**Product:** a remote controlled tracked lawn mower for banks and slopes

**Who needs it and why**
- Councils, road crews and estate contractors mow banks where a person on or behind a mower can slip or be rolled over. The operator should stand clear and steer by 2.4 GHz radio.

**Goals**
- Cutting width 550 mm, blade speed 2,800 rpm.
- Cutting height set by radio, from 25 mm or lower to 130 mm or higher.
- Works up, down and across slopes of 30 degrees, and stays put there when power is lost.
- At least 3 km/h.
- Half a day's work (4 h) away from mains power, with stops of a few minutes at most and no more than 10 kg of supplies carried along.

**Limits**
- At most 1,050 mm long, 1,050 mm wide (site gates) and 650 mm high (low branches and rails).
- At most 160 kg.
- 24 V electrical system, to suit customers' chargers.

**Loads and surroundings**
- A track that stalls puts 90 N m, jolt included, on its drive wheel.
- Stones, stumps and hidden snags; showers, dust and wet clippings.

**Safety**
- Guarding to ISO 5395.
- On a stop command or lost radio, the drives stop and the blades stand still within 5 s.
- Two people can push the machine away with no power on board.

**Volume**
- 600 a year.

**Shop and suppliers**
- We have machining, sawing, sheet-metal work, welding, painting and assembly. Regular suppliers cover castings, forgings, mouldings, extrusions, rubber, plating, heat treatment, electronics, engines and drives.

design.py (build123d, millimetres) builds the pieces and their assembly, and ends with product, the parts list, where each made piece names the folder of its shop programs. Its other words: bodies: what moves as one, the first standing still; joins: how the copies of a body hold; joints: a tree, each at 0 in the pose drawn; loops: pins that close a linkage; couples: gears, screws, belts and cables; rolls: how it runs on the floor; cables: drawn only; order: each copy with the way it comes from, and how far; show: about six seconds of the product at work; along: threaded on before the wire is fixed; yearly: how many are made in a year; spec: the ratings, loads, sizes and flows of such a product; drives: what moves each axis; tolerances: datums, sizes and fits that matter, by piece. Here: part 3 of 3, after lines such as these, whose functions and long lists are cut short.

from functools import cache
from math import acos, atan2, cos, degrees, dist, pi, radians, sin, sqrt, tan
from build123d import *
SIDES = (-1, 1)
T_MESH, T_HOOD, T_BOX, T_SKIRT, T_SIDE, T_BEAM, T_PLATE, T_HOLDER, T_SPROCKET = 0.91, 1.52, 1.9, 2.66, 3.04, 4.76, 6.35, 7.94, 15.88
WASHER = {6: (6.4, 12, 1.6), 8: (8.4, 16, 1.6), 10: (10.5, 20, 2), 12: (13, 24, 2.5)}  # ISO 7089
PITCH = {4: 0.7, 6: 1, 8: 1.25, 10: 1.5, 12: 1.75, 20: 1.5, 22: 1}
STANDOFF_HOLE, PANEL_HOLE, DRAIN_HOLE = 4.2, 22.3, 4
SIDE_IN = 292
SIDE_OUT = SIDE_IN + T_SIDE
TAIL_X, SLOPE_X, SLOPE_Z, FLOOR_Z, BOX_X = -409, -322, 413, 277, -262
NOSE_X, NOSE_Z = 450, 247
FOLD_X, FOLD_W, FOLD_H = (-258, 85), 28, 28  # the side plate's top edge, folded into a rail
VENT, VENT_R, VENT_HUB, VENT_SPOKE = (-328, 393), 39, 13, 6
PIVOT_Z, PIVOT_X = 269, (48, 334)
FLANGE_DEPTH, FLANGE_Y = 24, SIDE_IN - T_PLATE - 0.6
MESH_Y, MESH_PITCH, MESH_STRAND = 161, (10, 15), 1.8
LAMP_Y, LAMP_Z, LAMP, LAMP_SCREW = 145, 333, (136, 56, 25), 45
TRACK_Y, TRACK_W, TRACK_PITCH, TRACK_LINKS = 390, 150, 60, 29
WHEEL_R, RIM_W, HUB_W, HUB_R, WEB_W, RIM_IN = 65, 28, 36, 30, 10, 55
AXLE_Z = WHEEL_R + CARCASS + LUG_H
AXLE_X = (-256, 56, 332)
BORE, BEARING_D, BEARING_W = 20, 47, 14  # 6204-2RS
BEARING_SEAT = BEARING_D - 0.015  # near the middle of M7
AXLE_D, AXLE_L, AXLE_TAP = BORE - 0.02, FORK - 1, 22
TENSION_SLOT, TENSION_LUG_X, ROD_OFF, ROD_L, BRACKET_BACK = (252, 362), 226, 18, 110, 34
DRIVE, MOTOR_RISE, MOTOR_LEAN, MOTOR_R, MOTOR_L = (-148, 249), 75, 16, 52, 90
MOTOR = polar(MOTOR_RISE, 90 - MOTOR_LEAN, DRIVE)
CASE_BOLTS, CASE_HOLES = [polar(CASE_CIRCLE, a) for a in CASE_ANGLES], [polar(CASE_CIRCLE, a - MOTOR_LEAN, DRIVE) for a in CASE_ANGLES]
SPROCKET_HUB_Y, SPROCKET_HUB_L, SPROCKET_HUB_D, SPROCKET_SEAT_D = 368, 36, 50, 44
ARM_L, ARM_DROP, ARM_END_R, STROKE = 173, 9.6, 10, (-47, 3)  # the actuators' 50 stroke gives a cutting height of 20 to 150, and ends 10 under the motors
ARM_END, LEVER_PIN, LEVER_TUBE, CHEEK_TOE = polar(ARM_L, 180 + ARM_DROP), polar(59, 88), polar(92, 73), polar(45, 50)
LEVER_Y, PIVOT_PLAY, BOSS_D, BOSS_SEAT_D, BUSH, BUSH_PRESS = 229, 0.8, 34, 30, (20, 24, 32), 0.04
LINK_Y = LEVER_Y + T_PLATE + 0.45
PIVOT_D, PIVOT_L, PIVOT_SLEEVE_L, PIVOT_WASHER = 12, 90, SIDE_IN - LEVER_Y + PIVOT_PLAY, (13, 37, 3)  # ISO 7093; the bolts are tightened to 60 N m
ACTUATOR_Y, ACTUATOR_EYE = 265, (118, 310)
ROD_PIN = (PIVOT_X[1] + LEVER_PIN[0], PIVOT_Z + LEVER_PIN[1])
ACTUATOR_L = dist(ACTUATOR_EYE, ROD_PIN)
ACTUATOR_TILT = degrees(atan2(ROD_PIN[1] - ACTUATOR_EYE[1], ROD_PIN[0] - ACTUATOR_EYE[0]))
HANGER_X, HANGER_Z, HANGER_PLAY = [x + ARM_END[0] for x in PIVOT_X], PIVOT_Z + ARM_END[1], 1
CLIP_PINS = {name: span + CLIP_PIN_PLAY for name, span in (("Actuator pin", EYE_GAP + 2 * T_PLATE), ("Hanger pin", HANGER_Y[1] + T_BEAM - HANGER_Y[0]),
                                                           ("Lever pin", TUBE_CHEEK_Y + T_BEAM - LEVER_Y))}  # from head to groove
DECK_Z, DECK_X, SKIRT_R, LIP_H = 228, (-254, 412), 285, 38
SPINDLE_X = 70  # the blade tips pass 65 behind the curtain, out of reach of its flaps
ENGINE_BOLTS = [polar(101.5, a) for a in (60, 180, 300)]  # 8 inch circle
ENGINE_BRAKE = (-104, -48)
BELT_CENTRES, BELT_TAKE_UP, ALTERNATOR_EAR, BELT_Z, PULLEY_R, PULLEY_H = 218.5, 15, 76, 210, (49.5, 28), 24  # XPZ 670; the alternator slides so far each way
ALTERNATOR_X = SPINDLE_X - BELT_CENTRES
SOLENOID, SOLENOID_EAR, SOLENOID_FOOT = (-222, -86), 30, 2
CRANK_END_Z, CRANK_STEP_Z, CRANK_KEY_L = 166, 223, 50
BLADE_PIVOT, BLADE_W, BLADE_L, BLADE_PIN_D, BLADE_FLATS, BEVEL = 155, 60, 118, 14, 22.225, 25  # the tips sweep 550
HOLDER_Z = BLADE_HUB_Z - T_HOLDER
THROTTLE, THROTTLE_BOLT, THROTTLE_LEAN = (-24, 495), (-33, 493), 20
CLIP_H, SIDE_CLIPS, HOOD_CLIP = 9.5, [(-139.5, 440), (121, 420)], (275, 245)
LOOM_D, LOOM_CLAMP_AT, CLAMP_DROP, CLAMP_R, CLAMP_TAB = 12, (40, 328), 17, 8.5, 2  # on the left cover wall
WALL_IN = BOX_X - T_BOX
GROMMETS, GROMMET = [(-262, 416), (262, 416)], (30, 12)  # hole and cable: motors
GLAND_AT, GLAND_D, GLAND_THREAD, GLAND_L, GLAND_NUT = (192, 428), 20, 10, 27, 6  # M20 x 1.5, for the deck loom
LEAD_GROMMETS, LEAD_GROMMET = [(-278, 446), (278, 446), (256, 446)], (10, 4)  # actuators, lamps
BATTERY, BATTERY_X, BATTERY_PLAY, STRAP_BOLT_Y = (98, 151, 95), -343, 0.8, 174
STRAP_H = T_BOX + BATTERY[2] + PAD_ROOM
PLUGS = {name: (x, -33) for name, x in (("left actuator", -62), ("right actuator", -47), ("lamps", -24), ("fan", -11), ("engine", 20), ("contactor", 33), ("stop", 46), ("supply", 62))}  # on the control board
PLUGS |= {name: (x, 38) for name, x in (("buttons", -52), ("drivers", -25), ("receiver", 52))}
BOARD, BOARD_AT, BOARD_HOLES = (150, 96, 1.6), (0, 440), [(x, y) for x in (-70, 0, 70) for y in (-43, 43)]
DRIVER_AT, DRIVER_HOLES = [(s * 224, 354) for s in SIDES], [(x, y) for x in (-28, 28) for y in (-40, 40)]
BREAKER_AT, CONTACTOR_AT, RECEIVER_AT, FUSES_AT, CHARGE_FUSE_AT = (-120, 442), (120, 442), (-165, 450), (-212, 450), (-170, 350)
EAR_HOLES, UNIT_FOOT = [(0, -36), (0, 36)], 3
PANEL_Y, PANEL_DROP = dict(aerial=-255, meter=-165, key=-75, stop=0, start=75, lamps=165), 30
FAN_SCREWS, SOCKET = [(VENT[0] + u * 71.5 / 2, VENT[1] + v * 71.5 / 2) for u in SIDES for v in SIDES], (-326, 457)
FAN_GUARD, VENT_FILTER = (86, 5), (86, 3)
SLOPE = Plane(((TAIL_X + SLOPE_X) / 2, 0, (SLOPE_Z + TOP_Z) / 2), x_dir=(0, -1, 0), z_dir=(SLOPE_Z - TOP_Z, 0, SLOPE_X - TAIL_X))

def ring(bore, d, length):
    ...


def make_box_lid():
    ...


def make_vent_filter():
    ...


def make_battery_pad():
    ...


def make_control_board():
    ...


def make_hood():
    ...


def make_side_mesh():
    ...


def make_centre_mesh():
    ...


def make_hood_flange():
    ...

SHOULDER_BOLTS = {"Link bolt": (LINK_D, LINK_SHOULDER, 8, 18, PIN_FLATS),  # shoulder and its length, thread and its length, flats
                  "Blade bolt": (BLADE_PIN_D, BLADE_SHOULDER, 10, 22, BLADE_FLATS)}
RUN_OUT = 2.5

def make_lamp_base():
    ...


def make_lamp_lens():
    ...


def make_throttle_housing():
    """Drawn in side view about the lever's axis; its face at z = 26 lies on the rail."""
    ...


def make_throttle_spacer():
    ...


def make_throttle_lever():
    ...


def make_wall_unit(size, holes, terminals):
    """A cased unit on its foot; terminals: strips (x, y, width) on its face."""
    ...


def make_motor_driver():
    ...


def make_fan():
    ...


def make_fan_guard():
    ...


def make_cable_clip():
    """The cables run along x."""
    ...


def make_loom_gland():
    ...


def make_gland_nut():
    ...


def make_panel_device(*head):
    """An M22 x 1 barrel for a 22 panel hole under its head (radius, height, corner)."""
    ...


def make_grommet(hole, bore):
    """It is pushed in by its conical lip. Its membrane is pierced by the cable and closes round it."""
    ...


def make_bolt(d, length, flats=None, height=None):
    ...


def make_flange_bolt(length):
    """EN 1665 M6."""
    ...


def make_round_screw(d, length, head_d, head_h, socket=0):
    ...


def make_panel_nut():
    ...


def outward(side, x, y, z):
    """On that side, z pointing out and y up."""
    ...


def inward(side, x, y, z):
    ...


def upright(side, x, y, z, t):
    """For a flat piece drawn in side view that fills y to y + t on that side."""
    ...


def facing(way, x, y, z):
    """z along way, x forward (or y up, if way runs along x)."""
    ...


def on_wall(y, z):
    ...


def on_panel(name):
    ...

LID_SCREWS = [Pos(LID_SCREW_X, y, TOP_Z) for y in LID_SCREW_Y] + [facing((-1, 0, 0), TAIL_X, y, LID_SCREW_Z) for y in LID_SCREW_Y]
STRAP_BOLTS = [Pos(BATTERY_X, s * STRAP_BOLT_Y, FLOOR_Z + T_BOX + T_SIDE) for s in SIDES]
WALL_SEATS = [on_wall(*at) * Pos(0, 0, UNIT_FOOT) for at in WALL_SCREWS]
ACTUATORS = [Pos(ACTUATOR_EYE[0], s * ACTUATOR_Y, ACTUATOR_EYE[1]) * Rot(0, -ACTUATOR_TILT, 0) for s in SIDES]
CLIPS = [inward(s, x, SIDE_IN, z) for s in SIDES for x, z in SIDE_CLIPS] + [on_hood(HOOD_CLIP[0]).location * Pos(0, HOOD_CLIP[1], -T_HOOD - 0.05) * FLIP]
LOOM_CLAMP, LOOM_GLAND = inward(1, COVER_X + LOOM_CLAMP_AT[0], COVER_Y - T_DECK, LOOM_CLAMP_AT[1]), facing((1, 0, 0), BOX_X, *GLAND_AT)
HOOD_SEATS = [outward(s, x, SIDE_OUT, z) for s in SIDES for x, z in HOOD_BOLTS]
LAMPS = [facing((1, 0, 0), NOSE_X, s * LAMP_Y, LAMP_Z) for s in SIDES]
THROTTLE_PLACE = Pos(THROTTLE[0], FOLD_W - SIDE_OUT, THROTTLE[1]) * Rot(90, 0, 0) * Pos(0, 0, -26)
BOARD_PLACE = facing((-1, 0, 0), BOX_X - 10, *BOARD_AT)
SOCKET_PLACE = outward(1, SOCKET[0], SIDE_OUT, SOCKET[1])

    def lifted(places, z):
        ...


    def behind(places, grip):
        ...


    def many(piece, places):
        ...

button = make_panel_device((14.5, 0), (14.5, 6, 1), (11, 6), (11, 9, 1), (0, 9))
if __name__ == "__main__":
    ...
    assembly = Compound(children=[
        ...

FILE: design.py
        Pos(BATTERY_X, 0, FLOOR_Z + T_BOX + STRAP_H) * make_battery_pad(),  # Battery pad-1
        *many(make_flange_bolt(10), STRAP_BOLTS),  # Strap bolt, thread lock
        *many(make_motor_driver(), [on_wall(*at) for at in DRIVER_AT]),  # Motor driver
        on_wall(*BREAKER_AT) * make_wall_unit((36, 58, 42), EAR_HOLES, [(0, -23, 28), (0, 23, 28)]),  # Breaker-1
        on_wall(*CONTACTOR_AT) * make_wall_unit((44, 56, 40), EAR_HOLES, [(0, -20, 34), (0, 20, 34)]),  # Contactor-1
        on_wall(*RECEIVER_AT) * make_wall_unit((30, 54, 15), EAR_HOLES, [(0, -20, 24)]),  # Radio receiver-1
        on_wall(*FUSES_AT) * make_wall_unit((44, 60, 30), EAR_HOLES, [(0, -24, 38), (0, 0, 34), (0, 24, 14)]),  # Fuse block-1
        on_wall(*CHARGE_FUSE_AT) * make_wall_unit((24, 58, 18), EAR_HOLES, [(0, -20, 16), (0, 20, 16)]),  # Charge fuse-1
        *many(make_round_screw(4, 8, 8, 3.1), WALL_SEATS + behind([lamp * Pos(s * LAMP_SCREW, 0, 0) for lamp in LAMPS for s in SIDES], T_HOOD)),  # Unit screw, nylon patch
        *many(ring(3, STANDOFF_HOLE, 10), [BOARD_PLACE * Pos(u, v, -10) for u, v in BOARD_HOLES]),  # Standoff
        BOARD_PLACE * make_control_board(),  # Control board-1
        *many(make_round_screw(3, 6, 5.6, 2.4), [BOARD_PLACE * Pos(u, v, BOARD[2]) for u, v in BOARD_HOLES]),  # Board screw, nylon patch
        *many(make_grommet(*GROMMET), [facing((1, 0, 0), BOX_X, y, z) for y, z in GROMMETS]),  # Grommet
        *many(make_grommet(*LEAD_GROMMET), [facing((1, 0, 0), BOX_X, y, z) for y, z in LEAD_GROMMETS]),  # Lead grommet
        LOOM_GLAND * make_loom_gland(),  # Loom gland-1
        on_wall(*GLAND_AT) * make_gland_nut(),  # Gland nut-1
        inward(-1, VENT[0], SIDE_IN, VENT[1]) * make_vent_filter(),  # Vent filter-1
        inward(1, VENT[0], SIDE_IN, VENT[1]) * make_fan(),  # Fan-1
        outward(1, VENT[0], SIDE_OUT, VENT[1]) * make_fan_guard(),  # Fan guard-1
        *many(make_round_screw(4, 16, 8, 3.1), [outward(1, x, SIDE_OUT + FAN_GUARD[1], z) for x, z in FAN_SCREWS]),  # Fan screw, nylon patch
        *many(make_cable_clip(), CLIPS),  # Cable clip
        SOCKET_PLACE * make_panel_device((14, 0), (14, 12, 2), (0, 12)),  # Charging socket-1
        Location() * make_box_lid(),  # Box lid-1
        *many(make_round_screw(6, 10, 10.5, 3.3, 4), LID_SCREWS),  # Lid screw, thread lock
        on_panel("stop") * make_panel_device((14.5, 0), (14.5, 8), (10, 8), (10, 14), (20, 14), (20, 24, 6), (0, 24)),  # Emergency stop button-1
        on_panel("key") * make_panel_device((14.5, 0), (14.5, 6, 1), (9, 6), (9, 14, 1), (0, 14)),  # Key switch-1
        on_panel("start") * button,  # Start button-1
        on_panel("lamps") * button,  # Lamp switch-1
        on_panel("meter") * make_panel_device((14.5, 0), (14.5, 10, 2), (0, 10)),  # Voltmeter-1
        on_panel("aerial") * make_panel_device((20, 0), (18, 14, 6), (0, 14)),  # Aerial-1
        *many(make_panel_nut(), behind(map(on_panel, PANEL_Y), T_BOX) + behind([SOCKET_PLACE], T_SIDE)),  # Panel nut
        THROTTLE_PLACE * make_throttle_housing(),  # Throttle housing-1
        THROTTLE_PLACE * Rot(0, 0, THROTTLE_LEAN) * make_throttle_lever(),  # Throttle lever-1
        outward(-1, THROTTLE_BOLT[0], SIDE_OUT, THROTTLE_BOLT[1]) * make_round_screw(6, 40, 10.5, 3.3, 4),  # Throttle screw, nylon patch-1
        inward(-1, THROTTLE_BOLT[0], SIDE_IN, THROTTLE_BOLT[1]) * make_throttle_spacer(),  # Throttle spacer-1
        Location() * make_hood(),  # Hood-1
        *many(make_side_mesh(), [Pos(0, s * MESH_Y, 0) for s in SIDES]),  # Side mesh
        Location() * make_centre_mesh(),  # Centre mesh-1
        *many(make_hood_flange(), [upright(s, 0, FLANGE_Y, 0, T_PLATE) for s in SIDES]),  # Hood flange
        *many(ring(*WASHER[6]), HOOD_SEATS),  # Hood washer
        *many(make_bolt(6, 12), lifted(HOOD_SEATS, WASHER[6][2])),  # Hood bolt, thread lock
        *many(make_lamp_base(), LAMPS),  # Headlamp
        *many(make_lamp_lens(), LAMPS),  # Headlamp lens
    ])


# The product

def named(piece, *numbers):
    return [f"{piece}-{n}" for n in numbers or (1,)]


def first(piece, count):
    return named(piece, *range(1, count + 1))


def put(copies, way, travel=40):
    return {"put": copies, "from": list(way), "travel": travel}


def lead(copies, *moves):
    return {"put": copies, "path": [list(move) for move in moves]}


def group(name, steps, way, travel):
    return [{"group": name, "steps": steps}, put(["@" + name], way, travel)]


def made(name, material, finish, **more):
    return {name: {"folder": name.lower().replace(" ", "_"), "material": material, "finish": finish, **more}}


def thread(male, d, start, end, pitch=None):
    return {"male": male, "d": d, "pitch": pitch or PITCH[d], "from": list(start), "to": list(end)}


def hinge(name, on, moves, at, axis=(0, 1, 0), **more):
    return {"name": name, "type": "hinge", "on": on, "moves": moves, "at": list(at), "axis": list(axis), **more}


def lever_angle(travel):
    """The angle at the front pivot between the actuator's two eyes, so far along its stroke."""
    base, crank = dist(ACTUATOR_EYE, (PIVOT_X[1], PIVOT_Z)), dist((0, 0), LEVER_PIN)
    return degrees(acos((base ** 2 + crank ** 2 - (ACTUATOR_L + travel) ** 2) / (2 * base * crank)))


LIFT = [round(lever_angle(travel) - lever_angle(0), 1) for travel in STROKE]
STEEL, RED, BLACK, ZINC = "mild steel S235", "#c4161c paint", "black paint", "zinc steel"
ABOVE, BELOW, AHEAD, BEHIND, LEFT, RIGHT = (0, 0, 1), (0, 0, -1), (1, 0, 0), (-1, 0, 0), (0, 1, 0), (0, -1, 0)
HANDS = [(1, -1, "right"), (2, 1, "left")]
WHEEL_NAMES = [f"{hand} {wheel}" for _, _, hand in HANDS for wheel in ("rear idler", "roller", "front idler")]
GEARMOTOR = "brushed DC motor 24 V 500 W 3000 rpm with 26:1 spur gear head, 35 N m at the output shaft, spring brake 4 N m with hand release, suppression capacitors"
ACTUATOR = "linear actuator 24 V 30 W, 1200 N, 50 stroke, slotted rear eye, self-locking screw holding 4000 N at standstill, limit switches"
ENGINE_NAME = ("vertical-shaft petrol engine 224 cc 4.4 kW, recoil and 24 V electric start, muffler with heat guard and spark arrester, "
               "spring-applied flywheel brake 6 N m with stop switch, 24 V release and hand release")
ALTERNATOR_NAME = "self-exciting alternator 28 V 35 A with regulator and SPZ pulley"
PANEL_DEVICES = {"Aerial": ("2.4 GHz puck aerial for a 22 mm panel hole", "black plastic"), "Voltmeter": ("22 mm panel voltmeter 24 V", "black plastic"),
                 "Key switch": ("22 mm key switch 24 V 10 A", "chrome"), "Emergency stop button": ("22 mm emergency stop button, latching, 2 NC, 10 A", "red plastic"),
                 "Start button": ("22 mm push button 24 V 5 A", "green plastic"), "Lamp switch": ("22 mm latching push switch 24 V 5 A", "chrome"),
                 "Charging socket": ("22 mm charging socket 24 V 5 A with cap", "black plastic")}

pieces = {}
for name in ("Side plate right", "Side plate left", "Side rail", "Cross member", "Motor plate", "Track beam right", "Track beam left", "Beam cheek", "Tension lug", "Actuator foot",
             "Actuator lug", "Box wall", "Battery tray", "Box lid", "Lid ledge", "Hood", "Side mesh", "Centre mesh", "Hood flange"):
    pieces |= made(name, STEEL, RED)
for name in ("Tension bracket", "Sprocket", "Sprocket hub", "Lever cheek", "Cross tube", "Lever boss", "Tie bar", "Deck top", "Deck skirt", "Deck hanger", "Cover wall", "Cover top",
             "Cover brace", "Side rib", "Rear rib", "Front rib", "Curtain strip", "Rear strip", "Belt guard"):
    pieces |= made(name, STEEL, BLACK)
for name in ("Rear lever", "Front lever", "Blade holder"):
    pieces |= made(name, "structural steel S355", BLACK)
for name in ("Gusset", "Rear gusset"):
    pieces |= made(name, "structural steel S355", RED)
pieces |= made("Battery strap", STEEL, ZINC) | made("End washer", "alloy steel 42CrMo4", ZINC)
for name in ("Axle sleeve", "Pin spacer", "Throttle spacer"):
    pieces |= made(name, "free-cutting steel 11SMnPb30", ZINC)
for name in ("Axle", "Pivot sleeve", *CLIP_PINS, "Blade hub"):
    pieces |= made(name, "steel C45", ZINC)
for name, (_, _, d, length, _) in SHOULDER_BOLTS.items():
    pieces |= made(name, "alloy steel 42CrMo4", ZINC, threads=[thread(True, d, (0, 0, -RUN_OUT), (0, 0, -length))])
pieces |= made("Wheel", "cast iron", BLACK) | made("Blade", "alloy steel 42CrMo4", "blackened steel") | made("Control board", "FR4", "green")
for name in ("Guard curtain", "Rear curtain"):
    pieces |= made(name, "rubber CR", "#85857f plastic")
pieces |= {name: {"bought": size, "finish": ZINC} for name, size in {
    "Clinch nut": "CLINCH M6", "Unit clinch nut": "CLINCH M4", "Actuator pin clip": "DIN6799 8", "Link pin clip": "DIN6799 8", "Axle washer": "ISO7089 M12", "Axle bolt, thread lock": "ISO4017 M12x25",
    "Gearmotor bolt, thread lock": "ISO4017 M8x25", "Sprocket bolt, thread lock": "ISO4017 M10x25", "Pivot locknut": "ISO7040 M12", "Link locknut": "ISO7040 M8",
    "Solenoid bolt, thread lock": "ISO4017 M6x10", "Curtain locknut": "ISO7040 M6", "Clamp locknut": "ISO7040 M6", "Engine bolt, thread lock": "ISO4017 M8x20", "Alternator washer": "ISO7089 M8",
    "Alternator bolt, thread lock": "ISO4017 M8x20", "Holder bolt, thread lock": "ISO4017 M8x20", "Blade locknut": "ISO7040 M10", "Fan screw, nylon patch": "ISO7045 M4x16",
    "Unit screw, nylon patch": "ISO7045 M4x8", "Standoff": "STANDOFF M3x10", "Board screw, nylon patch": "ISO7045 M3x6", "Lid screw, thread lock": "ISO7380 M6x10",
    "Throttle screw, nylon patch": "ISO7380 M6x40", "Hood washer": "ISO7089 M6", "Hood bolt, thread lock": "ISO4017 M6x12"}.items()}
pieces |= {name: {"bought": f"hexagon flange bolt EN 1665 M6 x {length}, 8.8", "finish": ZINC, "material": "bolt steel 23MnB4", "threads": [thread(True, 6, (0, 0, 0), (0, 0, -length))]}
           for name, length in (("Cover bolt, thread lock", 10), ("Guard bolt, thread lock", 10), ("Strap bolt, thread lock", 10), ("Curtain bolt", 20), ("Clamp bolt", 16))}
pieces |= {name: {"bought": what, "finish": finish, "grams": 40, "threads": [thread(True, 22, (0, 0, 0), (0, 0, -16))]} for name, (what, finish) in PANEL_DEVICES.items()}
pieces |= {
    "Bearing inner ring": {"bought": "sealed ball bearing 6204-2RS", "finish": "steel", "material": "bearing steel 100Cr6", "grams": 30},
    "Bearing outer ring": {"bought": "sealed ball bearing 6204-2RS", "finish": "steel", "material": "bearing steel 100Cr6", "grams": 76},
    "Battery pad": {"bought": "self-adhesive foam tape 25 x 10", "finish": "black rubber", "material": "foam"},
    "Lid seal": {"bought": "self-adhesive closed-cell foam tape 6 x 3", "finish": "black rubber", "material": "foam"},
    "Vent filter": {"bought": "self-adhesive air filter mat 86 x 86 x 3, open-cell", "finish": "black rubber", "material": "foam"},
    "Pivot washer": {"bought": "large washer ISO 7093-1 M12, 200 HV", "finish": ZINC, "material": "steel C45"},
    "Tube plug": {"bought": "rubber plug for 22 mm round tube", "finish": "black rubber", "material": "rubber EPDM"},
    "Cable clip": {"bought": "self-adhesive cable tie mount 19 x 19 with its tie", "finish": "black plastic", "material": "PA6"},
    "Deck buffer": {"bought": "push-in rubber buffer 20 x 7, for an 8 hole in 2 sheet", "finish": "black rubber", "material": "rubber EPDM"},
    "Loom clamp": {"bought": "P-clip DIN 3016 12 x 15 with rubber liner", "finish": ZINC, "material": "steel DC01", "grams": 10},
    "Loom gland": {"bought": "cable gland M20 x 1.5 with strain relief, for 8 to 13", "finish": "black plastic", "material": "PA6",
                   "threads": [thread(True, GLAND_D, (0, 0, 0), (0, 0, -GLAND_THREAD))]},
    "Gland nut": {"bought": "gland locknut M20 x 1.5", "finish": "black plastic", "material": "PA6", "threads": [thread(False, GLAND_D, (0, 0, 0), (0, 0, GLAND_NUT))]},
    "Pivot bolt": {"bought": f"button head socket screw M12 x {PIVOT_L}, 10.9", "finish": ZINC, "material": "bolt steel 23MnB4", "threads": [thread(True, PIVOT_D, (0, 0, 36 - PIVOT_L), (0, 0, -PIVOT_L))]},
    "Tension nut": {"bought": "ISO4032 M10", "finish": "blackened steel"},
    "Tension rod": {"bought": f"ROD M10x{ROD_L}", "finish": "blackened steel"},
    "Track": {"bought": "rubber track 150 x 60 x 29 with steel links and cords", "finish": "black rubber", "material": "rubber", "grams": 7000},

    "Gearmotor gear case": {"bought": GEARMOTOR, "finish": "aluminium", "material": "aluminium A380", "grams": 2100, "threads": [thread(False, 8, (u, v, 0), (u, v, 20)) for u, v in CASE_BOLTS]},
    "Gearmotor motor": {"bought": GEARMOTOR, "finish": "black paint", "material": "mild steel S235", "grams": 2800},
    "Gearmotor brake": {"bought": GEARMOTOR, "finish": "aluminium", "material": "aluminium A380", "grams": 700},
    "Gearmotor shaft": {"bought": GEARMOTOR, "finish": "steel", "material": "steel C45", "grams": 480,
                        "threads": [thread(False, 10, (0, 0, z), (0, 0, z - 25)) for z in [SPROCKET_HUB_Y + SPROCKET_HUB_L - 1 - SIDE_OUT]]},
    "Sprocket key": {"bought": "parallel key DIN 6885 A 8x7x28", "finish": "steel", "material": "steel C45"},
    "Crank key": {"bought": f"parallel key DIN 6885 A 8x7x{CRANK_KEY_L}", "finish": "steel", "material": "steel C45"},
    "Lever bush": {"bought": "plain bush 20x24x32", "finish": "bronze", "material": "sintered bronze"},
    "Actuator body": {"bought": ACTUATOR, "finish": "aluminium", "material": "aluminium A380", "grams": 720},
    "Actuator wiper": {"bought": ACTUATOR, "finish": "black plastic", "material": "PA6", "grams": 10},
    "Actuator rod": {"bought": ACTUATOR, "finish": "chrome", "material": "stainless steel 304", "grams": 150},
    "Engine block": {"bought": ENGINE_NAME, "finish": "aluminium", "material": "aluminium A380", "grams": 11800, "threads": [thread(False, 8, (u, v, 0), (u, v, 20)) for u, v in ENGINE_BOLTS]},
    "Engine cowl": {"bought": ENGINE_NAME, "finish": "black plastic", "material": "PA6-GF30", "grams": 1800},
    "Engine muffler": {"bought": ENGINE_NAME, "finish": "blackened steel", "material": "steel DC01", "grams": 800},
    "Engine crankshaft": {"bought": ENGINE_NAME, "finish": "steel", "material": "steel C45", "grams": 900,
                          "threads": [thread(False, 9.525, (0, 0, CRANK_END_Z - DECK_Z), (0, 0, CRANK_END_Z - DECK_Z + 32), 1.058)]},
    "Centre bolt, thread lock": {"bought": "hexagon bolt 3/8-24 UNF x 1 1/2, grade 8", "finish": ZINC, "material": "bolt steel 23MnB4", "threads": [thread(True, 9.525, (0, 0, 0), (0, 0, -38.1), 1.058)]},
    "Crank pulley": {"bought": "V-belt pulley SPZ 95, bore 25 with keyway", "finish": "blackened steel", "material": "cast iron", "grams": 600},
    "Belt": {"bought": "cogged V-belt XPZ 670", "finish": "black rubber", "material": "rubber", "grams": 50},
    "Alternator": {"bought": ALTERNATOR_NAME, "finish": "black paint", "material": "aluminium A380", "grams": 3300,
                   "threads": [thread(False, 8, (0, s * ALTERNATOR_EAR, 0), (0, s * ALTERNATOR_EAR, 18)) for s in SIDES]},
    "Alternator rotor": {"bought": ALTERNATOR_NAME, "finish": "steel", "material": "steel C45", "grams": 400},
    "Starter solenoid": {"bought": "starter solenoid 24 V 100 A", "finish": "brass", "material": "steel DC01", "grams": 180},
    "Battery": {"bought": "sealed lead-acid battery 12 V 12 Ah with M5 terminals", "finish": "black plastic", "material": "ABS", "grams": 3600},
    "Motor driver": {"bought": "H-bridge motor driver 24 V 60 A for 10 s, 30 A continuous, with its own 40 A fuse and brake output", "finish": "black paint", "material": "aluminium 6063-T6", "grams": 280},
    "Breaker": {"bought": "circuit breaker 48 V 100 A, surface mount", "finish": "white plastic", "material": "PBT-GF30 V0", "grams": 130},
    "Fuse block": {"bought": "blade fuse block 32 V 100 A with negative bus and cover, fuses 10 A and 7.5 A", "finish": "black plastic", "material": "PBT-GF30 V0", "grams": 90},
    "Contactor": {"bought": "DC contactor 24 V 150 A", "finish": "black plastic", "material": "PBT-GF30 V0", "grams": 250},
    "Charge fuse": {"bought": "MIDI fuse holder 32 V with cover, fuse 50 A", "finish": "black plastic", "material": "PBT-GF30 V0", "grams": 40},
    "Radio receiver": {"bought": "2.4 GHz radio receiver, 6 channels, 5 V, with failsafe and aerial socket", "finish": "black plastic", "material": "ABS", "grams": 20},
    "Grommet": {"bought": "rubber membrane grommet for a 30 hole", "finish": "black rubber", "material": "rubber EPDM"},
    "Lead grommet": {"bought": "rubber membrane grommet for a 10 hole", "finish": "black rubber", "material": "rubber EPDM"},
    "Fan": {"bought": "fan 80 x 80 x 25, 24 V 2 W", "finish": "black plastic", "material": "PBT-GF30", "grams": 80,
            "threads": [thread(False, 4, (x - VENT[0], z - VENT[1], 0), (x - VENT[0], z - VENT[1], 25)) for x, z in FAN_SCREWS]},
    "Fan guard": {"bought": "finger guard with filter mesh, for an 80 mm frame", "finish": "black plastic", "material": "ABS"},
    "Panel nut": {"bought": "panel nut M22 x 1", "finish": "chrome", "material": "brass C360", "threads": [thread(False, 22, (0, 0, 0), (0, 0, 4))]},
    "Throttle housing": {"bought": "throttle control lever with friction pivot", "finish": "grey plastic", "material": "PA6-GF30", "grams": 70,
                         "threads": [thread(False, 6, (u, v, 26), (u, v, 12)) for u, v in [(THROTTLE_BOLT[0] - THROTTLE[0], THROTTLE_BOLT[1] - THROTTLE[1])]]},
    "Throttle lever": {"bought": "throttle control lever with friction pivot", "finish": "black plastic", "material": "PA6-GF30", "grams": 50},
    "Headlamp": {"bought": "LED work lamp 24 V 9 W", "finish": "white paint", "material": "aluminium A380", "grams": 130,
                 "threads": [thread(False, 4, (s * LAMP_SCREW, 0, 0), (s * LAMP_SCREW, 0, 8)) for s in SIDES]},
    "Headlamp lens": {"bought": "LED work lamp 24 V 9 W", "finish": "clear", "material": "PC", "grams": 40},
}

bodies = {"frame": ["Side plate right-1"],
          "front levers": first("Front lever", 2) + first("Lever cheek", 2) + ["Cross tube-1"] + named("Lever boss", 3, 4) + named("Lever bush", 3, 4) + first("Lever pin", 2)
          + named("Link pin clip", 5, 6) + first("Pin spacer", 2) + first("Tube plug", 2),
          "deck": ["Deck top-1", "Deck skirt-1", "Cover top-1", "Engine block-1", "Engine cowl-1", "Engine muffler-1", "Alternator-1", "Belt-1", "Belt guard-1", "Starter solenoid-1",
                   "Rear rib-1", "Front rib-1", "Guard curtain-1", "Curtain strip-1", "Rear curtain-1", "Rear strip-1", "Loom clamp-1", "Clamp bolt-1", "Clamp locknut-1"]
          + first("Side rib", 2) + first("Deck hanger", 8) + first("Cover wall", 2) + first("Cover brace", 2) + first("Cover bolt, thread lock", 4) + first("Curtain bolt", 10)
          + first("Curtain locknut", 10) + first("Engine bolt, thread lock", 3) + first("Alternator washer", 2) + first("Alternator bolt, thread lock", 2) + first("Guard bolt, thread lock", 4)
          + first("Solenoid bolt, thread lock", 2) + named("Clinch nut", *range(9, 19)) + first("Hanger pin", 4) + first("Link pin clip", 4),
          "spindle": ["Engine crankshaft-1", "Crank key-1", "Crank pulley-1", "Blade hub-1", "Blade holder-1", "End washer-3", "Centre bolt, thread lock-1"] + first("Holder bolt, thread lock", 2)
          + first("Blade bolt", 2) + first("Blade locknut", 2),
          "blade 1": ["Blade-1"], "blade 2": ["Blade-2"], "alternator rotor": ["Alternator rotor-1"], "throttle lever": ["Throttle lever-1"]}
joints = [hinge("lift", "frame", "front levers", (PIVOT_X[1], 0, PIVOT_Z), range=LIFT),
          hinge("deck pivot", "front levers", "deck", (HANGER_X[1], 0, HANGER_Z), range=[-LIFT[1], -LIFT[0]]),
          hinge("cutter", "deck", "spindle", (SPINDLE_X, 0, DECK_Z), BELOW),
          hinge("alternator", "deck", "alternator rotor", (ALTERNATOR_X, 0, DECK_Z), BELOW),
          *[hinge(f"blade {n} swing", "spindle", f"blade {n}", (SPINDLE_X - s * BLADE_PIVOT, 0, HOLDER_Z), BELOW, range=[-132, 182], holds_by="load") for n, s, _ in HANDS],  # flung out by the spin
          hinge("throttle", "frame", "throttle lever", (THROTTLE[0], FOLD_W - SIDE_OUT + 18, THROTTLE[1]), range=[-25, 65], holds_by=["Throttle lever-1", "Throttle housing-1"])]
joins = [["Box wall-1", c, "press"] for c in first("Clinch nut", 8) + first("Unit clinch nut", 18) + first("Standoff", 6)] + [["Deck top-1", c, "press"] for c in named("Clinch nut", *range(13, 19))]
joins += [["Cross tube-1", c, "press"] for c in first("Tube plug", 2)]
joins += [["Battery strap-1", "Battery pad-1", "glue"], ["Side plate right-1", "Vent filter-1", "glue"], ["Hood-1", "Cable clip-5", "glue"]]  # self-adhesive
welds = [("Box wall-1", "Battery tray-1"), ("Box wall-1", "Cross member-1"), ("Hood-1", "Centre mesh-1")]
welds += [("Deck top-1", c) for c in ("Deck skirt-1", "Rear rib-1", "Front rib-1", *first("Deck hanger", 8))]
loops, couples, drives = [], [{"follows": "alternator", "drive": "cutter", "between": ["Alternator rotor-1", "Crank pulley-1"], "belt": "Belt-1"}], []
side_frames, cover_walls, running_gear, rear_levers, front_pivots, lift_gear, hood_bolts = {}, [], [], [], [], [], []

for n, s, hand in HANDS:
    one = lambda piece: f"{piece}-{n}"
    two = lambda piece: named(piece, 2 * n - 1, 2 * n)
    plate, beam, out, back = f"Side plate {hand}-1", f"Track beam {hand}-1", (0, s, 0), (0, -s, 0)
    gussets, cover_nuts, gearmotor = [one("Gusset"), *two("Rear gusset")], named("Clinch nut", n + 8, n + 10), [one("Gearmotor " + part) for part in ("gear case", "motor", "brake", "shaft")]
    bodies |= {f"{hand} sprocket": [one(p) for p in ("Gearmotor shaft", "Sprocket key", "Sprocket hub", "Sprocket", "End washer", "Sprocket bolt, thread lock")],
               f"{hand} rear lever": [one("Rear lever"), one("Lever boss"), one("Lever bush"), one("Link bolt"), one("Link locknut")], f"{hand} tie bar": [one("Tie bar")],
               f"{hand} actuator": [one("Actuator body"), one("Actuator wiper")], f"{hand} rod": [one("Actuator rod")]}
    joints += [hinge(f"{hand} track", "frame", f"{hand} sprocket", (DRIVE[0], s * TRACK_Y, DRIVE[1])),
               hinge(f"{hand} rear pivot", "frame", f"{hand} rear lever", (PIVOT_X[0], s * LEVER_Y, PIVOT_Z), range=LIFT),
               hinge(f"{hand} tie pin", "front levers", f"{hand} tie bar", (ROD_PIN[0], s * LINK_Y, ROD_PIN[1]), range=[-LIFT[1], -LIFT[0]]),
               hinge(f"{hand} actuator eye", "frame", f"{hand} actuator", (ACTUATOR_EYE[0], s * ACTUATOR_Y, ACTUATOR_EYE[1]), range=[-0.5, 5.5])]
    joints.insert(n - 1, {"name": f"{hand} lift actuator", "type": "slide", "on": f"{hand} actuator", "moves": f"{hand} rod", "at": [ROD_PIN[0], s * ACTUATOR_Y, ROD_PIN[1]],
                          "axis": [cos(radians(ACTUATOR_TILT)), 0, sin(radians(ACTUATOR_TILT))], "range": list(STROKE), "holds_by": [one("Actuator body"), one("Actuator rod")]})
    loops += [{"between": [f"{hand} rear lever", "deck"], "at": [HANGER_X[0], s * LEVER_Y, HANGER_Z], "axis": list(LEFT)},
              {"between": [f"{hand} tie bar", f"{hand} rear lever"], "at": [PIVOT_X[0] + LEVER_PIN[0], s * LINK_Y, ROD_PIN[1]], "axis": list(LEFT)},
              {"between": [f"{hand} rod", "front levers"], "at": [ROD_PIN[0], s * ACTUATOR_Y, ROD_PIN[1]], "axis": list(LEFT)}]
    drives += [{"joint": f"{hand} track", "by": [one("Gearmotor gear case"), one("Gearmotor shaft")], "rated": 35, "peak": 80, "speed": 690, "brake": True},
               {"joint": f"{hand} lift actuator", "by": [one("Actuator body"), one("Actuator rod")], "rated": 1200, "peak": 1500, "speed": 6, "brake": True}]
    welds += [(plate, c) for c in (one("Side rail"), one("Motor plate"), one("Lid ledge"), beam, "Cross member-1", "Cross member-2", "Box wall-1", *gussets)] + [(beam, c) for c in (one("Beam cheek"), *gussets)]
    welds += [(one("Actuator foot"), c) for c in (one("Side rail"), *two("Actuator lug"))]
    welds += [(one("Motor plate"), "Cross member-1")] + [(one("Side rib"), c) for c in ("Deck top-1", "Rear rib-1", "Front rib-1")] + [(one("Cover brace"), c) for c in ("Deck top-1", one("Cover wall"), one("Side rib"))]
    welds += [(one("Side rail"), "Cross member-2"), (beam, two("Tension lug")[0]), (one("Beam cheek"), two("Tension lug")[1]),
              *zip(two("Tension bracket"), two("Tension rod")), (one("Sprocket"), one("Sprocket hub")), (one("Rear lever"), one("Lever boss")), (one("Front lever"), f"Lever boss-{n + 2}"),
              (one("Front lever"), "Cross tube-1"), (one("Lever cheek"), "Cross tube-1"), ("Deck top-1", one("Cover wall")), ("Hood-1", one("Side mesh")), ("Hood-1", one("Hood flange"))]
    joins += [[f"Lever boss-{k}", f"Lever bush-{k}", "press"] for k in (n, n + 2)] + [[one("Actuator body"), one("Actuator wiper"), "press"], [one("Headlamp"), one("Headlamp lens"), "glue"]]
    joins += [[one("Cover wall"), c, "press"] for c in cover_nuts] + [[plate, c, "glue"] for c in two("Cable clip")] + [[one("Lid ledge"), one("Lid seal"), "glue"]]
    cover_walls += group(f"{hand} cover wall", [{"put": [one("Cover wall")]}, put(cover_nuts, BELOW, 10)], ABOVE, 40) + [put([one("Cover brace")], BEHIND)]
    side_frames[hand] = [{"put": [plate]}, put([one("Motor plate"), one("Lid ledge")], back), put([one("Side rail")], back), put([one("Actuator foot")], back), put(two("Actuator lug"), ABOVE),
                         *group(f"{hand} beam", [{"put": [beam]}, put([one("Beam cheek")], BELOW), put(two("Tension lug")[:1], out), put(two("Tension lug")[1:], BELOW, 60)], out, 40), put(gussets, ABOVE, 160)]
    for k, x in zip(range(3 * n - 2, 3 * n + 1), AXLE_X):
        wheel, bearing = WHEEL_NAMES[k - 1], lambda j: [f"Bearing inner ring-{j}", f"Bearing outer ring-{j}"]
        bodies[wheel] = [f"Wheel-{k}"] + named("Bearing outer ring", 2 * k - 1, 2 * k)
        joints.append(hinge(wheel, "frame", wheel, (x, s * TRACK_Y, AXLE_Z)))
        joins += [[f"Wheel-{k}", ring_, "press"] for ring_ in bodies[wheel][1:]]
        couples.append({"follows": wheel, "drive": f"{hand} track", "between": [f"Wheel-{k}", one("Sprocket")], "belt": one("Track")})
        running_gear += group(wheel + " set", [{"put": [f"Wheel-{k}"]}, put(bearing(2 * k - 1), out), put([f"Axle-{k}"], back, 70), put(bearing(2 * k), back),
                                               put([f"Axle sleeve-{2 * k - 1}"], out), put([f"Axle sleeve-{2 * k}"], back)], BELOW, 120)
    for k in (2 * n - 1, 2 * n):
        running_gear += [*group(f"tensioner {k}", [{"put": [f"Tension bracket-{k}"]}, put([f"Tension rod-{k}"], BEHIND), put([f"Tension nut-{2 * k - 1}"], BEHIND, 70)], AHEAD, 100),
                         put([f"Tension nut-{2 * k}"], BEHIND, 50)]
    for way, ends in ((out, range(6 * n - 5, 6 * n, 2)), (back, range(6 * n - 4, 6 * n + 1, 2))):
        running_gear += [put(named("Axle washer", *ends), way, 10), put(named("Axle bolt, thread lock", *ends), way, 28)]
    running_gear += [put(gearmotor, out, 130), put(named("Gearmotor bolt, thread lock", *range(4 * n - 3, 4 * n + 1)), back), put([one("Sprocket key")], (sin(radians(MOTOR_LEAN)), 0, cos(radians(MOTOR_LEAN))), 15),
                     *group(f"{hand} sprocket set", [{"put": [one("Sprocket hub")]}, put([one("Sprocket")], out)], out, 60), put([one("End washer")], out), put([one("Sprocket bolt, thread lock")], out)]
    pivot = lambda k: [put([f"Pivot sleeve-{k}"], back, 70), put([f"Pivot bolt-{k}"], out, 100), put([f"Pivot washer-{k}"], back), put([f"Pivot locknut-{k}"], back)]
    rear_levers += [*group(f"{hand} rear lever set", [{"put": [one("Rear lever")]}, put([one("Lever boss")], out), put([one("Lever bush")], back)], AHEAD, 40),
                    put([one("Hanger pin")], back, 28), put([one("Link pin clip")], ABOVE, 20)]
    front_pivots += pivot(n + 2)
    lift_gear += [*pivot(n), lead([f"Hanger pin-{n + 2}"], (0, -28 * s, 0), (0, 0, 300)), put([f"Link pin clip-{n + 2}"], ABOVE, 20),
                  lead([one("Actuator body"), one("Actuator wiper"), one("Actuator rod")], (0, 0, 40), (10, 0, 190)),
                  put([one("Actuator pin")], back), put([one("Actuator pin clip")], ABOVE, 20), put([one("Tie bar")], ABOVE),
                  put([one("Pin spacer")], ABOVE, 200), put([one("Link bolt")], out, 22), put([one("Link locknut")], back), put([one("Lever pin")], out, 70), put([f"Link pin clip-{n + 4}"], BEHIND, 20)]
    hood_bolts += [put(named("Hood washer", *range(5 * n - 4, 5 * n + 1)), out), put(named("Hood bolt, thread lock", *range(5 * n - 4, 5 * n + 1)), out)]

box_wall = [{"put": ["Box wall-1"]}, put(named("Clinch nut", 1, 2, 3, 7, 8), BELOW, 10), put(named("Clinch nut", 4, 5, 6), AHEAD, 10), put(first("Unit clinch nut", 18) + first("Standoff", 6), AHEAD),
            put(["Battery tray-1"], ABOVE)]
front_levers = [{"put": ["Cross tube-1"]}]
for n, s, hand in HANDS:
    front_levers += [*group(f"{hand} front lever set", [{"put": [f"Front lever-{n}"]}, put([f"Lever boss-{n + 2}"], (0, s, 0))], (0, s, 0), 70), put([f"Lever cheek-{n}"], (0, s, 0))]
for n, s, hand in HANDS:
    front_levers += [put([f"Lever bush-{n + 2}"], (0, -s, 0)), put([f"Tube plug-{n}"], (0, s, 0))]
cutter = [{"put": ["Blade holder-1"]}, put(first("Blade", 2), BELOW), put(first("Blade bolt", 2), BELOW), put(first("Blade locknut", 2), ABOVE)]
deck = [{"put": ["Deck top-1"]}, put(named("Clinch nut", 13, 14, 15, 16), ABOVE), put(named("Clinch nut", 17, 18), BELOW), put(["Deck skirt-1"], BELOW),
        put(first("Side rib", 2), ABOVE), put(["Rear rib-1", "Front rib-1"], ABOVE), put(first("Deck hanger", 8), ABOVE), *cover_walls, *rear_levers,
        put(["Loom clamp-1"], RIGHT, 20), put(["Clamp bolt-1"], LEFT), put(["Clamp locknut-1"], RIGHT, 20),
        put(["Engine block-1", "Engine cowl-1", "Engine muffler-1", "Engine crankshaft-1"], ABOVE, 220), put(first("Engine bolt, thread lock", 3), BELOW),
        put(["Alternator-1", "Alternator rotor-1"], ABOVE, 220), put(first("Alternator washer", 2), BELOW), put(first("Alternator bolt, thread lock", 2), BELOW),
        put(["Crank key-1"], LEFT), put(["Crank pulley-1"], BELOW, 100),
        {"put": ["Belt-1"], "in_place": "wound"},  # an endless belt, laid over the pulleys with the alternator slid forward
        put(["Belt guard-1"], BELOW, 110), put(first("Guard bolt, thread lock", 4), BELOW), put(["Blade hub-1"], BELOW, 80), *group("cutter bar", cutter, BELOW, 60),
        put(first("Holder bolt, thread lock", 2), BELOW), put(["End washer-3"], BELOW), put(["Centre bolt, thread lock-1"], BELOW, 50),
        put(["Starter solenoid-1"], ABOVE, 220), put(first("Solenoid bolt, thread lock", 2), ABOVE),
        put(["Cover top-1"], ABOVE), put(first("Cover bolt, thread lock", 4), ABOVE),
        put(["Guard curtain-1"], AHEAD), put(["Curtain strip-1"], AHEAD), put(first("Curtain bolt", 6), AHEAD), put(first("Curtain locknut", 6), BEHIND, 15),
        put(["Rear curtain-1"], BEHIND), put(["Rear strip-1"], BEHIND), put(named("Curtain bolt", 7, 8, 9, 10), BEHIND), put(named("Curtain locknut", 7, 8, 9, 10), AHEAD, 15)]
PANEL_OUT, PANEL_IN = tuple(SLOPE.z_dir), tuple(-SLOPE.z_dir)
lid = [{"put": ["Box lid-1"]}, put([name + "-1" for name in list(PANEL_DEVICES)[:6]], PANEL_OUT, 50), put(first("Panel nut", 6), PANEL_IN, 45)]
hood = [{"put": ["Hood-1"]}, put(first("Side mesh", 2) + ["Centre mesh-1"], BELOW), put(first("Hood flange", 2), (-1, 0, -1)), put(["Cable clip-5"], BELOW)]
for n, s, hand in HANDS:
    hood += [put([f"Headlamp-{n}", f"Headlamp lens-{n}"], AHEAD), put(named("Unit screw, nylon patch", 17 + 2 * n, 18 + 2 * n), BEHIND)]

order = [*side_frames["right"], put(first("Cross member", 2), LEFT), *group("box wall", box_wall, LEFT, 40), *group("left side", side_frames["left"], LEFT, 60), *running_gear,
         put(first("Deck buffer", 2), BELOW, 8), *group("front lever shaft", front_levers, ABOVE, 280), *front_pivots, *group("deck set", deck, BELOW, 450), *lift_gear,
         {"put": first("Track", 2), "in_place": "wound"},  # endless tracks, levered on with the front idlers slid back, before their bolts are tightened
         put(first("Grommet", 2) + first("Lead grommet", 3), AHEAD, 6), put(["Loom gland-1"], AHEAD, 14), put(["Gland nut-1"], BEHIND), put(named("Cable clip", 1, 2), LEFT, 20), put(named("Cable clip", 3, 4), RIGHT, 20),
         put(["Vent filter-1"], LEFT), put(["Fan-1"], RIGHT), put(["Fan guard-1"], LEFT), put(first("Fan screw, nylon patch", 4), LEFT),
         put(first("Motor driver", 2) + ["Breaker-1", "Contactor-1", "Radio receiver-1", "Fuse block-1", "Charge fuse-1"], BEHIND, 160), put(first("Unit screw, nylon patch", 18), BEHIND, 160),
         put(["Control board-1"], BEHIND, 150), put(first("Board screw, nylon patch", 6), BEHIND, 150),
         put(["Charging socket-1"], LEFT, 50), put(["Panel nut-7"], RIGHT, 45), lead(first("Battery", 2), (0, 0, 28), (-140, 0, 0)),
         *group("strap", [{"put": ["Battery strap-1"]}, put(["Battery pad-1"], BELOW, 100)], ABOVE, 240), put(first("Strap bolt, thread lock", 2), ABOVE, 240),
         put(first("Lid seal", 2), (-1, 0, 1), 20), *group("lid", lid, ABOVE, 240), put(first("Lid screw, thread lock", 3), ABOVE), put(named("Lid screw, thread lock", 4, 5, 6), BEHIND),
         put(["Throttle spacer-1"], BELOW), put(["Throttle housing-1", "Throttle lever-1"], LEFT), put(["Throttle screw, nylon patch-1"], RIGHT, 50), *group("hood set", hood, (1, 0, 1), 120), *hood_bolts]


def cable(d, *points, finish="black rubber"):
    """Through points (x, y, z), or (x, y, z, body) off the frame; at each point it runs midway between the directions of the stretches before and after, and square through a grommet."""
    at = [Vector(*p[:3]) for p in points]
    ways = [((b - p).normalized() if b != p else Vector()) + ((p - a).normalized() if a != p else Vector()) for a, p, b in zip(at[:1] + at, at, at[1:] + at[-1:])]
    ways = [Vector(way.X, 0, 0) if p.X == IN_GROMMET else way for p, way in zip(at, ways)]
    return {"d": d, "finish": finish, "through": [[p[3] if len(p) > 3 else "frame", list(p[:3]), list(way.normalized())] for p, way in zip(points, ways)]}


def plug(name, out=12):
    """A plug on the control board, and a point behind it."""
    x, y, z = BOX_X - 10 - BOARD[2] - 8, BOARD_AT[0] - PLUGS[name][0], BOARD_AT[1] + PLUGS[name][1]
    return [(x, y, z), (x - out, y, z)]


def terminal(at, dy, dz, depth):
    """A cable lug on a terminal of a unit on the box wall."""
    return WALL_IN - depth - 8, at[0] + dy, at[1] + dz


def tail(name, way):
    """The back of a panel device, and a loop of its lead to that side, which lets the lid be lifted off and unplugged."""
    y = PANEL_Y[name]
    return [tuple((on_panel(name) * Pos(0, 0, -42)).position), (-346, y + 3 * way, 404), (-341, y + 24 * way, 401), (-345, y + 38 * way, 422), (-351, y + 26 * way, 444)]


def post(y):
    """A cable lug on a battery terminal."""
    return BATTERY_X + 32, y, FLOOR_Z + 2 * T_BOX + BATTERY[2] + 6


def clipped(n, offset=0):
    """A point in a cable clip."""
    return tuple((CLIPS[n - 1] * Pos(0, offset, CLIP_H)).position)


# Supply: two 12 V 12 Ah batteries in series give 24 V. The alternator (28 V 35 A) and the starter hang on the batteries behind a 50 A fuse, in 6 mm2;
# all else lies behind the 100 A breaker, so that opening it stops the machine and leaves the alternator its batteries. The socket (5 A, fuse 7.5 A) charges them at rest.
# Drive rail, 24 V, 52 A rated and 120 A for 10 s: breaker and 150 A contactor in 16 mm2, each motor driver in 10 mm2.
# Each driver, with its own 40 A fuse, feeds its motor (26 A rated, 60 A for 10 s) and releases its brake through one cable of 2 x 6 and 2 x 0.75 mm2.
# Control rail, 24 V 9 A: fuse 10 A, key switch, the board with its own 10 A fuse; relays feed the actuators (2.5 A each), lamps (0.8 A) and starter solenoid (1.5 A). Fan and voltmeter run with the key.
# Logic rail, 5 V 0.5 A from the board's converter: two controllers and the receiver. The first sends servo pulses to the drivers and reads the start and lamp buttons.
# Stop: the button's first NC contact feeds the lift relays' coils and two run relays in series. Each of these has its own controller, which reads the radio and both relays' contacts,
# and refuses a start if one has stuck. Behind them, a 2 A fuse and the button's second NC contact, the plus side of the contactor's coil and the engine brake's release (0.6 A) is switched,
# so that a chafe to earth stops the machine. Without current there, by button, key, breaker, lost radio or a broken lead, the drives are cut and the engine's brake falls in,
# earths the ignition and stops the blades in about 2 s. Each run relay earths the ignition as well, by a second pole.
# Flat batteries: while the engine brake's hand lever is held, the brake is off and both earths are lifted; the cord then starts the engine, and the alternator feeds board and batteries.
# No two plugs on the board are alike, but for the actuators', which carry the same lines.
PLUS, IN_GROMMET = "red rubber", BOX_X - 0.5
LOOM_IN = (BOX_X - GLAND_THREAD - 4, *GLAND_AT)
LOOM_OUT = (*(LOOM_CLAMP * Pos(-12, -CLAMP_DROP, CLAMP_R + 0.2)).position, "deck")
LOOM_X, LOOM_R = -64, (GLAND_AT[1] - LOOM_OUT[2]) / 2  # the middle and radius of its loop
ALTERNATOR_PLUS, ALTERNATOR_MINUS = [(ALTERNATOR_X - 25, s * 12, DECK_Z + 140, "deck") for s in SIDES]
SOLENOID_IN, SOLENOID_OUT = [(SOLENOID[0], SOLENOID[1] + s * 12, DECK_Z + 64, "deck") for s in SIDES]
cables = [
    cable(8, post(-20.75), (-311, 0, 386), post(20.75), finish=PLUS),  # link between the batteries
    cable(8, post(-130.75), (-318, -129, 400), terminal(BREAKER_AT, -6, -23, 42), finish=PLUS),
    cable(8, terminal(BREAKER_AT, 8, 23, 42), (-329, -76, 464), (-329, 76, 461), terminal(CONTACTOR_AT, -10, 20, 40), finish=PLUS),
    cable(5, terminal(BREAKER_AT, -8, 23, 42), (-326, -150, 467), (-321, -190, 474), terminal(FUSES_AT, 0, 24, 30), finish=PLUS),
    cable(6.5, terminal(CONTACTOR_AT, 10, -20, 40), (-330, 152, 408), (-334, 198, 354), terminal(DRIVER_AT[1], -8, -28, 32), finish=PLUS),
    cable(6.5, terminal(CONTACTOR_AT, 2, -20, 40), (-342, 120, 409), (-366, 92, 390), (-368, 30, 382), (-368, -150, 381), (-348, -200, 348), terminal(DRIVER_AT[0], 8, -28, 32), finish=PLUS),
    cable(6.5, post(130.75), (-316, 156, 388), (-328, 194, 372), (-324, 218, 346), terminal(DRIVER_AT[1], 4, -28, 32)),  # battery minus to the left driver, the negative bus and the right driver
    cable(6.5, post(130.75), (-334, 132, 393), (-372, 114, 391), (-382, 50, 386), (-382, -140, 386), (-364, -194, 398), (-334, -202, 420), terminal(FUSES_AT, 8, -24, 30)),
    cable(6.5, terminal(FUSES_AT, -8, -24, 30), (-338, -220, 414), (-352, -224, 382), (-338, -228, 342), terminal(DRIVER_AT[0], -4, -28, 32)),
    cable(5, post(-130.75), (-304, -150, 386), (-296, -165, 381), terminal(CHARGE_FUSE_AT, 0, 20, 18), finish=PLUS),
    cable(3, *tail("key", -1), (-340, -140, 450), (-324, -186, 450), terminal(FUSES_AT, 10, 0, 30), finish=PLUS),
    cable(3, *tail("key", 1), (-330, -62, 438), (-308, -62, 412), *plug("supply")[::-1], finish=PLUS),
    cable(3, terminal(FUSES_AT, 16, -24, 30), (-312, -180, 412), (-302, -146, 400), (-300, -84, 399), *plug("supply")[::-1]),
    cable(4, (SOCKET[0], SIDE_OUT - 42, SOCKET[1]), (SOCKET[0] - 2, 234, SOCKET[1]), (-341, 170, 466), (-341, 0, 466), (-341, -170, 464), (-328, -208, 456), terminal(FUSES_AT, -10, 0, 30)),  # charging socket, two cores
    cable(4, *tail("stop", 1), (-338, -6, 446), (-312, -42, 416), *plug("stop")[::-1]),  # both contacts, four cores
    cable(3, *plug("contactor"), (-312, -18, 411), (-322, 40, 418), (-324, 84, 422), terminal(CONTACTOR_AT, -10, -20, 40)),  # its coil, two cores
    cable(3, *tail("start", 1), (-336, 72, 456), (-310, 54, 475), *plug("buttons")[::-1]),
    cable(3, *tail("lamps", 1), (-338, 160, 456), (-330, 110, 474), (-310, 62, 478), *plug("buttons")[::-1]),
    cable(3, *tail("meter", -1), (-348, -150, 454), (-336, -80, 452), (-312, 4, 416), *plug("fan")[::-1]),
    cable(3, *tail("aerial", 1), (-338, -246, 452), (-324, -232, 440), (-318, -192, 438), terminal(RECEIVER_AT, -6, -20, 15)),
    cable(3, terminal(RECEIVER_AT, 6, -20, 15), (-302, -158, 444), (-306, -148, 480), (-308, -120, 486), (-306, -70, 482), *plug("receiver")[::-1]),
    cable(3, *plug("drivers"), (-312, 4, 488), (-316, -140, 490), (-316, -178, 478), (-318, -186, 402), terminal(DRIVER_AT[0], 26, 28, 32)),
    cable(3, *plug("drivers"), (-312, 46, 489), (-316, 140, 490), (-320, 194, 476), (-324, 202, 406), terminal(DRIVER_AT[1], -26, 28, 32)),
    cable(3, *plug("fan"), (-318, 18, 398), (-352, 56, 390), (-358, 180, 392), (-358, 245, 364), (-360, SIDE_IN - 25, 358)),
    # to the lamps; it is unplugged at the left one when the hood comes off
    cable(4, *plug("lamps", 10), (-304, 48, 396), (-288, 100, 384), (-281, 180, 397), (-282, 222, 416), (-280, 246, 438), (IN_GROMMET, *LEAD_GROMMETS[2]), (-200, 277, 436), clipped(3, -3), (0, 284, 424),
          clipped(4, 3), (210, 268, 452), clipped(5), (385, 205, 400), (422, 152, 346), (438, LAMP_Y, LAMP_Z + 2), (NOSE_X, LAMP_Y, LAMP_Z + 2)),
    cable(4, (NOSE_X, LAMP_Y - 2, LAMP_Z - 3), (440, LAMP_Y - 2, LAMP_Z - 3), (426, 110, LAMP_Z - 3), (426, -110, LAMP_Z), (440, -LAMP_Y, LAMP_Z), (NOSE_X, -LAMP_Y, LAMP_Z)),
    # one loom to the deck: plus and earth for alternator and starter, solenoid coil, engine brake and ignition. It is gripped at both ends, and rolls in a loop of R 45 or more
    cable(5, terminal(CHARGE_FUSE_AT, 0, -20, 18), (-289, -146, 332), (-279, -90, 344), (-277, 60, 366), (-288, 128, 386), (-312, 166, 402), (-308, 188, 424), LOOM_IN, finish=PLUS),
    cable(5, post(130.75), (-318, 148, 393), (-320, 176, 414), (-305, 191, 427), LOOM_IN),
    cable(5, *plug("engine", 16), (-306, 0, 394), (-288, 66, 381), (-293, 126, 390), (-315, 166, 409), (-307, 189, 427), LOOM_IN),
    {"d": LOOM_D, "finish": "black rubber", "through": [[body, list(at), list(way)] for body, at, way in (
        ("frame", LOOM_IN, AHEAD), ("frame", (BOX_X + GLAND_L + 6, *GLAND_AT), AHEAD), ("deck", (LOOM_X, GLAND_AT[0] - 6, GLAND_AT[1]), AHEAD),
        ("deck", (LOOM_X + LOOM_R, GLAND_AT[0] - 20, GLAND_AT[1] - LOOM_R), BELOW), ("deck", (LOOM_X, *LOOM_OUT[1:3]), BEHIND), ("deck", LOOM_OUT[:3], BEHIND))]},
    cable(5, LOOM_OUT, (-184, 148, 316, "deck"), (-208, 100, 358, "deck"), (-204, 24, 392, "deck"), (-182, -8, 390, "deck"), ALTERNATOR_PLUS, finish=PLUS),
    cable(5, ALTERNATOR_PLUS, (-180, -22, 386, "deck"), (-204, -62, 376, "deck"), (-221, -96, 318, "deck"), SOLENOID_IN, finish=PLUS),
    cable(5, SOLENOID_OUT, (-215, -77, 308, "deck"), (-184, -96, 314, "deck"), (-70, -112, 305, "deck"), (SPINDLE_X - 75, -112, 300, "deck"), finish=PLUS),  # starter
    cable(5, LOOM_OUT, (-178, 147, 319, "deck"), (-194, 100, 364, "deck"), (-178, 32, 392, "deck"), ALTERNATOR_MINUS),
    cable(5, LOOM_OUT, (-178, 146, 306, "deck"), (-186, 120, 298, "deck"), (-160, 100, 292, "deck"), (-70, 84, 290, "deck"), (SPINDLE_X - 86.6, 50, 284, "deck")),  # the engine's earth
    cable(3, LOOM_OUT, (-190, 148, 308, "deck"), (-224, 100, 298, "deck"), (-230, 0, 276, "deck"), (-223, -50, 254, "deck"), (SOLENOID[0], SOLENOID[1] + 18, 252, "deck")),  # solenoid coil
    cable(2, LOOM_OUT, (-176, 146, 311, "deck"), (-182, 122, 310, "deck"), (-158, 102, 310, "deck"), (-70, 84, 310, "deck"), (SPINDLE_X - 86.6, 50, 310, "deck")),  # ignition
    cable(3, LOOM_OUT, (-176, 146, 315, "deck"), (-182, 120, 320, "deck"), (-156, 98, 322, "deck"), (-92, 62, 322, "deck"), (-72, 0, 320, "deck"), (-68, -38, 318, "deck"),
          (SPINDLE_X + ENGINE_BRAKE[0] - 18, ENGINE_BRAKE[1], 318, "deck")),  # engine brake
    # the throttle's Bowden cable, in a free loop that follows the deck
    cable(5, (THROTTLE[0] - 48, -254, 494), (-110, -252, 493), (-185, -215, 487), (-224, 45, 496, "deck"), (-196, 112, 474, "deck"), (-150, 178, 462, "deck"), (-70, 210, 432, "deck"),
          (30, 202, 376, "deck"), (116, 146, 328, "deck"), (160, 78, 310, "deck"), (SPINDLE_X + 125, 68, DECK_Z + 80, "deck")),
]
for n, s, hand in HANDS:
    cables += [cable(12, terminal(DRIVER_AT[n - 1], -16 * s, 28, 32), (-308, s * 230, 399), (-293, s * 254, 413), (IN_GROMMET, *GROMMETS[n - 1]), (-215, s * 252, 422), (-165, s * 224, 422),
                     (-136, s * 212, 402), (MOTOR[0], s * 211, MOTOR[1] + MOTOR_R + 0.5)),
               cable(4, *plug(hand + " actuator", 10), (-304, 22 * s - PLUGS[hand + " actuator"][0], 396), (-292, s * 110, 391), (-285, s * 180, 401), (-281, s * 232, 412), (-283, s * 250, 431), (-278, s * 270, 443),
                     (IN_GROMMET, *LEAD_GROMMETS[n - 1]), (-200, s * 281, 442), clipped(2 * n - 1, 3), (0, s * 281, 420), clipped(2 * n, -3), (146, s * 279, 418), (154, s * 269, 404),
                     (*(ACTUATORS[n - 1] * Pos(32, 0, 70)).position, f"{hand} actuator"))]

product = {
    "name": "Radio-controlled tracked lawn mower, 550 mm cut",
    "yearly": 600,
    "pieces": pieces,
    "bodies": bodies,
    "joins": joins + [[a, b, "weld"] for a, b in welds],  # MIG seams, but the mesh and the battery tray are spot welded
    "joints": joints,
    "loops": loops,
    "couples": couples,
    "drives": drives + [{"joint": "cutter", "by": ["Engine block-1", "Engine crankshaft-1"], "rated": 13, "peak": 14, "speed": 16800, "brake": True}],
    "cables": cables,
    "order": order,
    "rolls": {"along": list(AHEAD), "wheels": [[wheel, f"Wheel-{k}"] for k, wheel in enumerate(WHEEL_NAMES, 1)], "driven_by": WHEEL_NAMES[0]},
    "show": [{"move": {"throttle": 50, "cutter": 360}, "seconds": 0.8}, {"move": {"right lift actuator": -35, "cutter": 1440}, "seconds": 1.5, "steady": True},
             {"move": {"right track": 540, "left track": 540, "cutter": 3240}, "seconds": 2.5, "steady": True}, {"move": {"right lift actuator": 0, "cutter": 4320}, "seconds": 1.5, "steady": True}],
    "tolerances": {"Wheel": {"features": [{"at": [BEARING_SEAT / 2, 0, s * (HUB_W - BEARING_W) / 2], "size": "JS7"} for s in SIDES]},
                   "Axle": {"features": [{"at": [AXLE_D / 2, 0, s * (HUB_W - BEARING_W) / 2], "size": "js7"} for s in SIDES]}},
    "spec": {"size": [886, 930, 581], "grams": 137000, "volts": 24, "rpm": 2800,  # 860 long without the lamps
             "loads": [{"joint": f"{hand} track", "newton_metres": 90} for _, _, hand in HANDS]},  # a stalled track, with its jolt
}
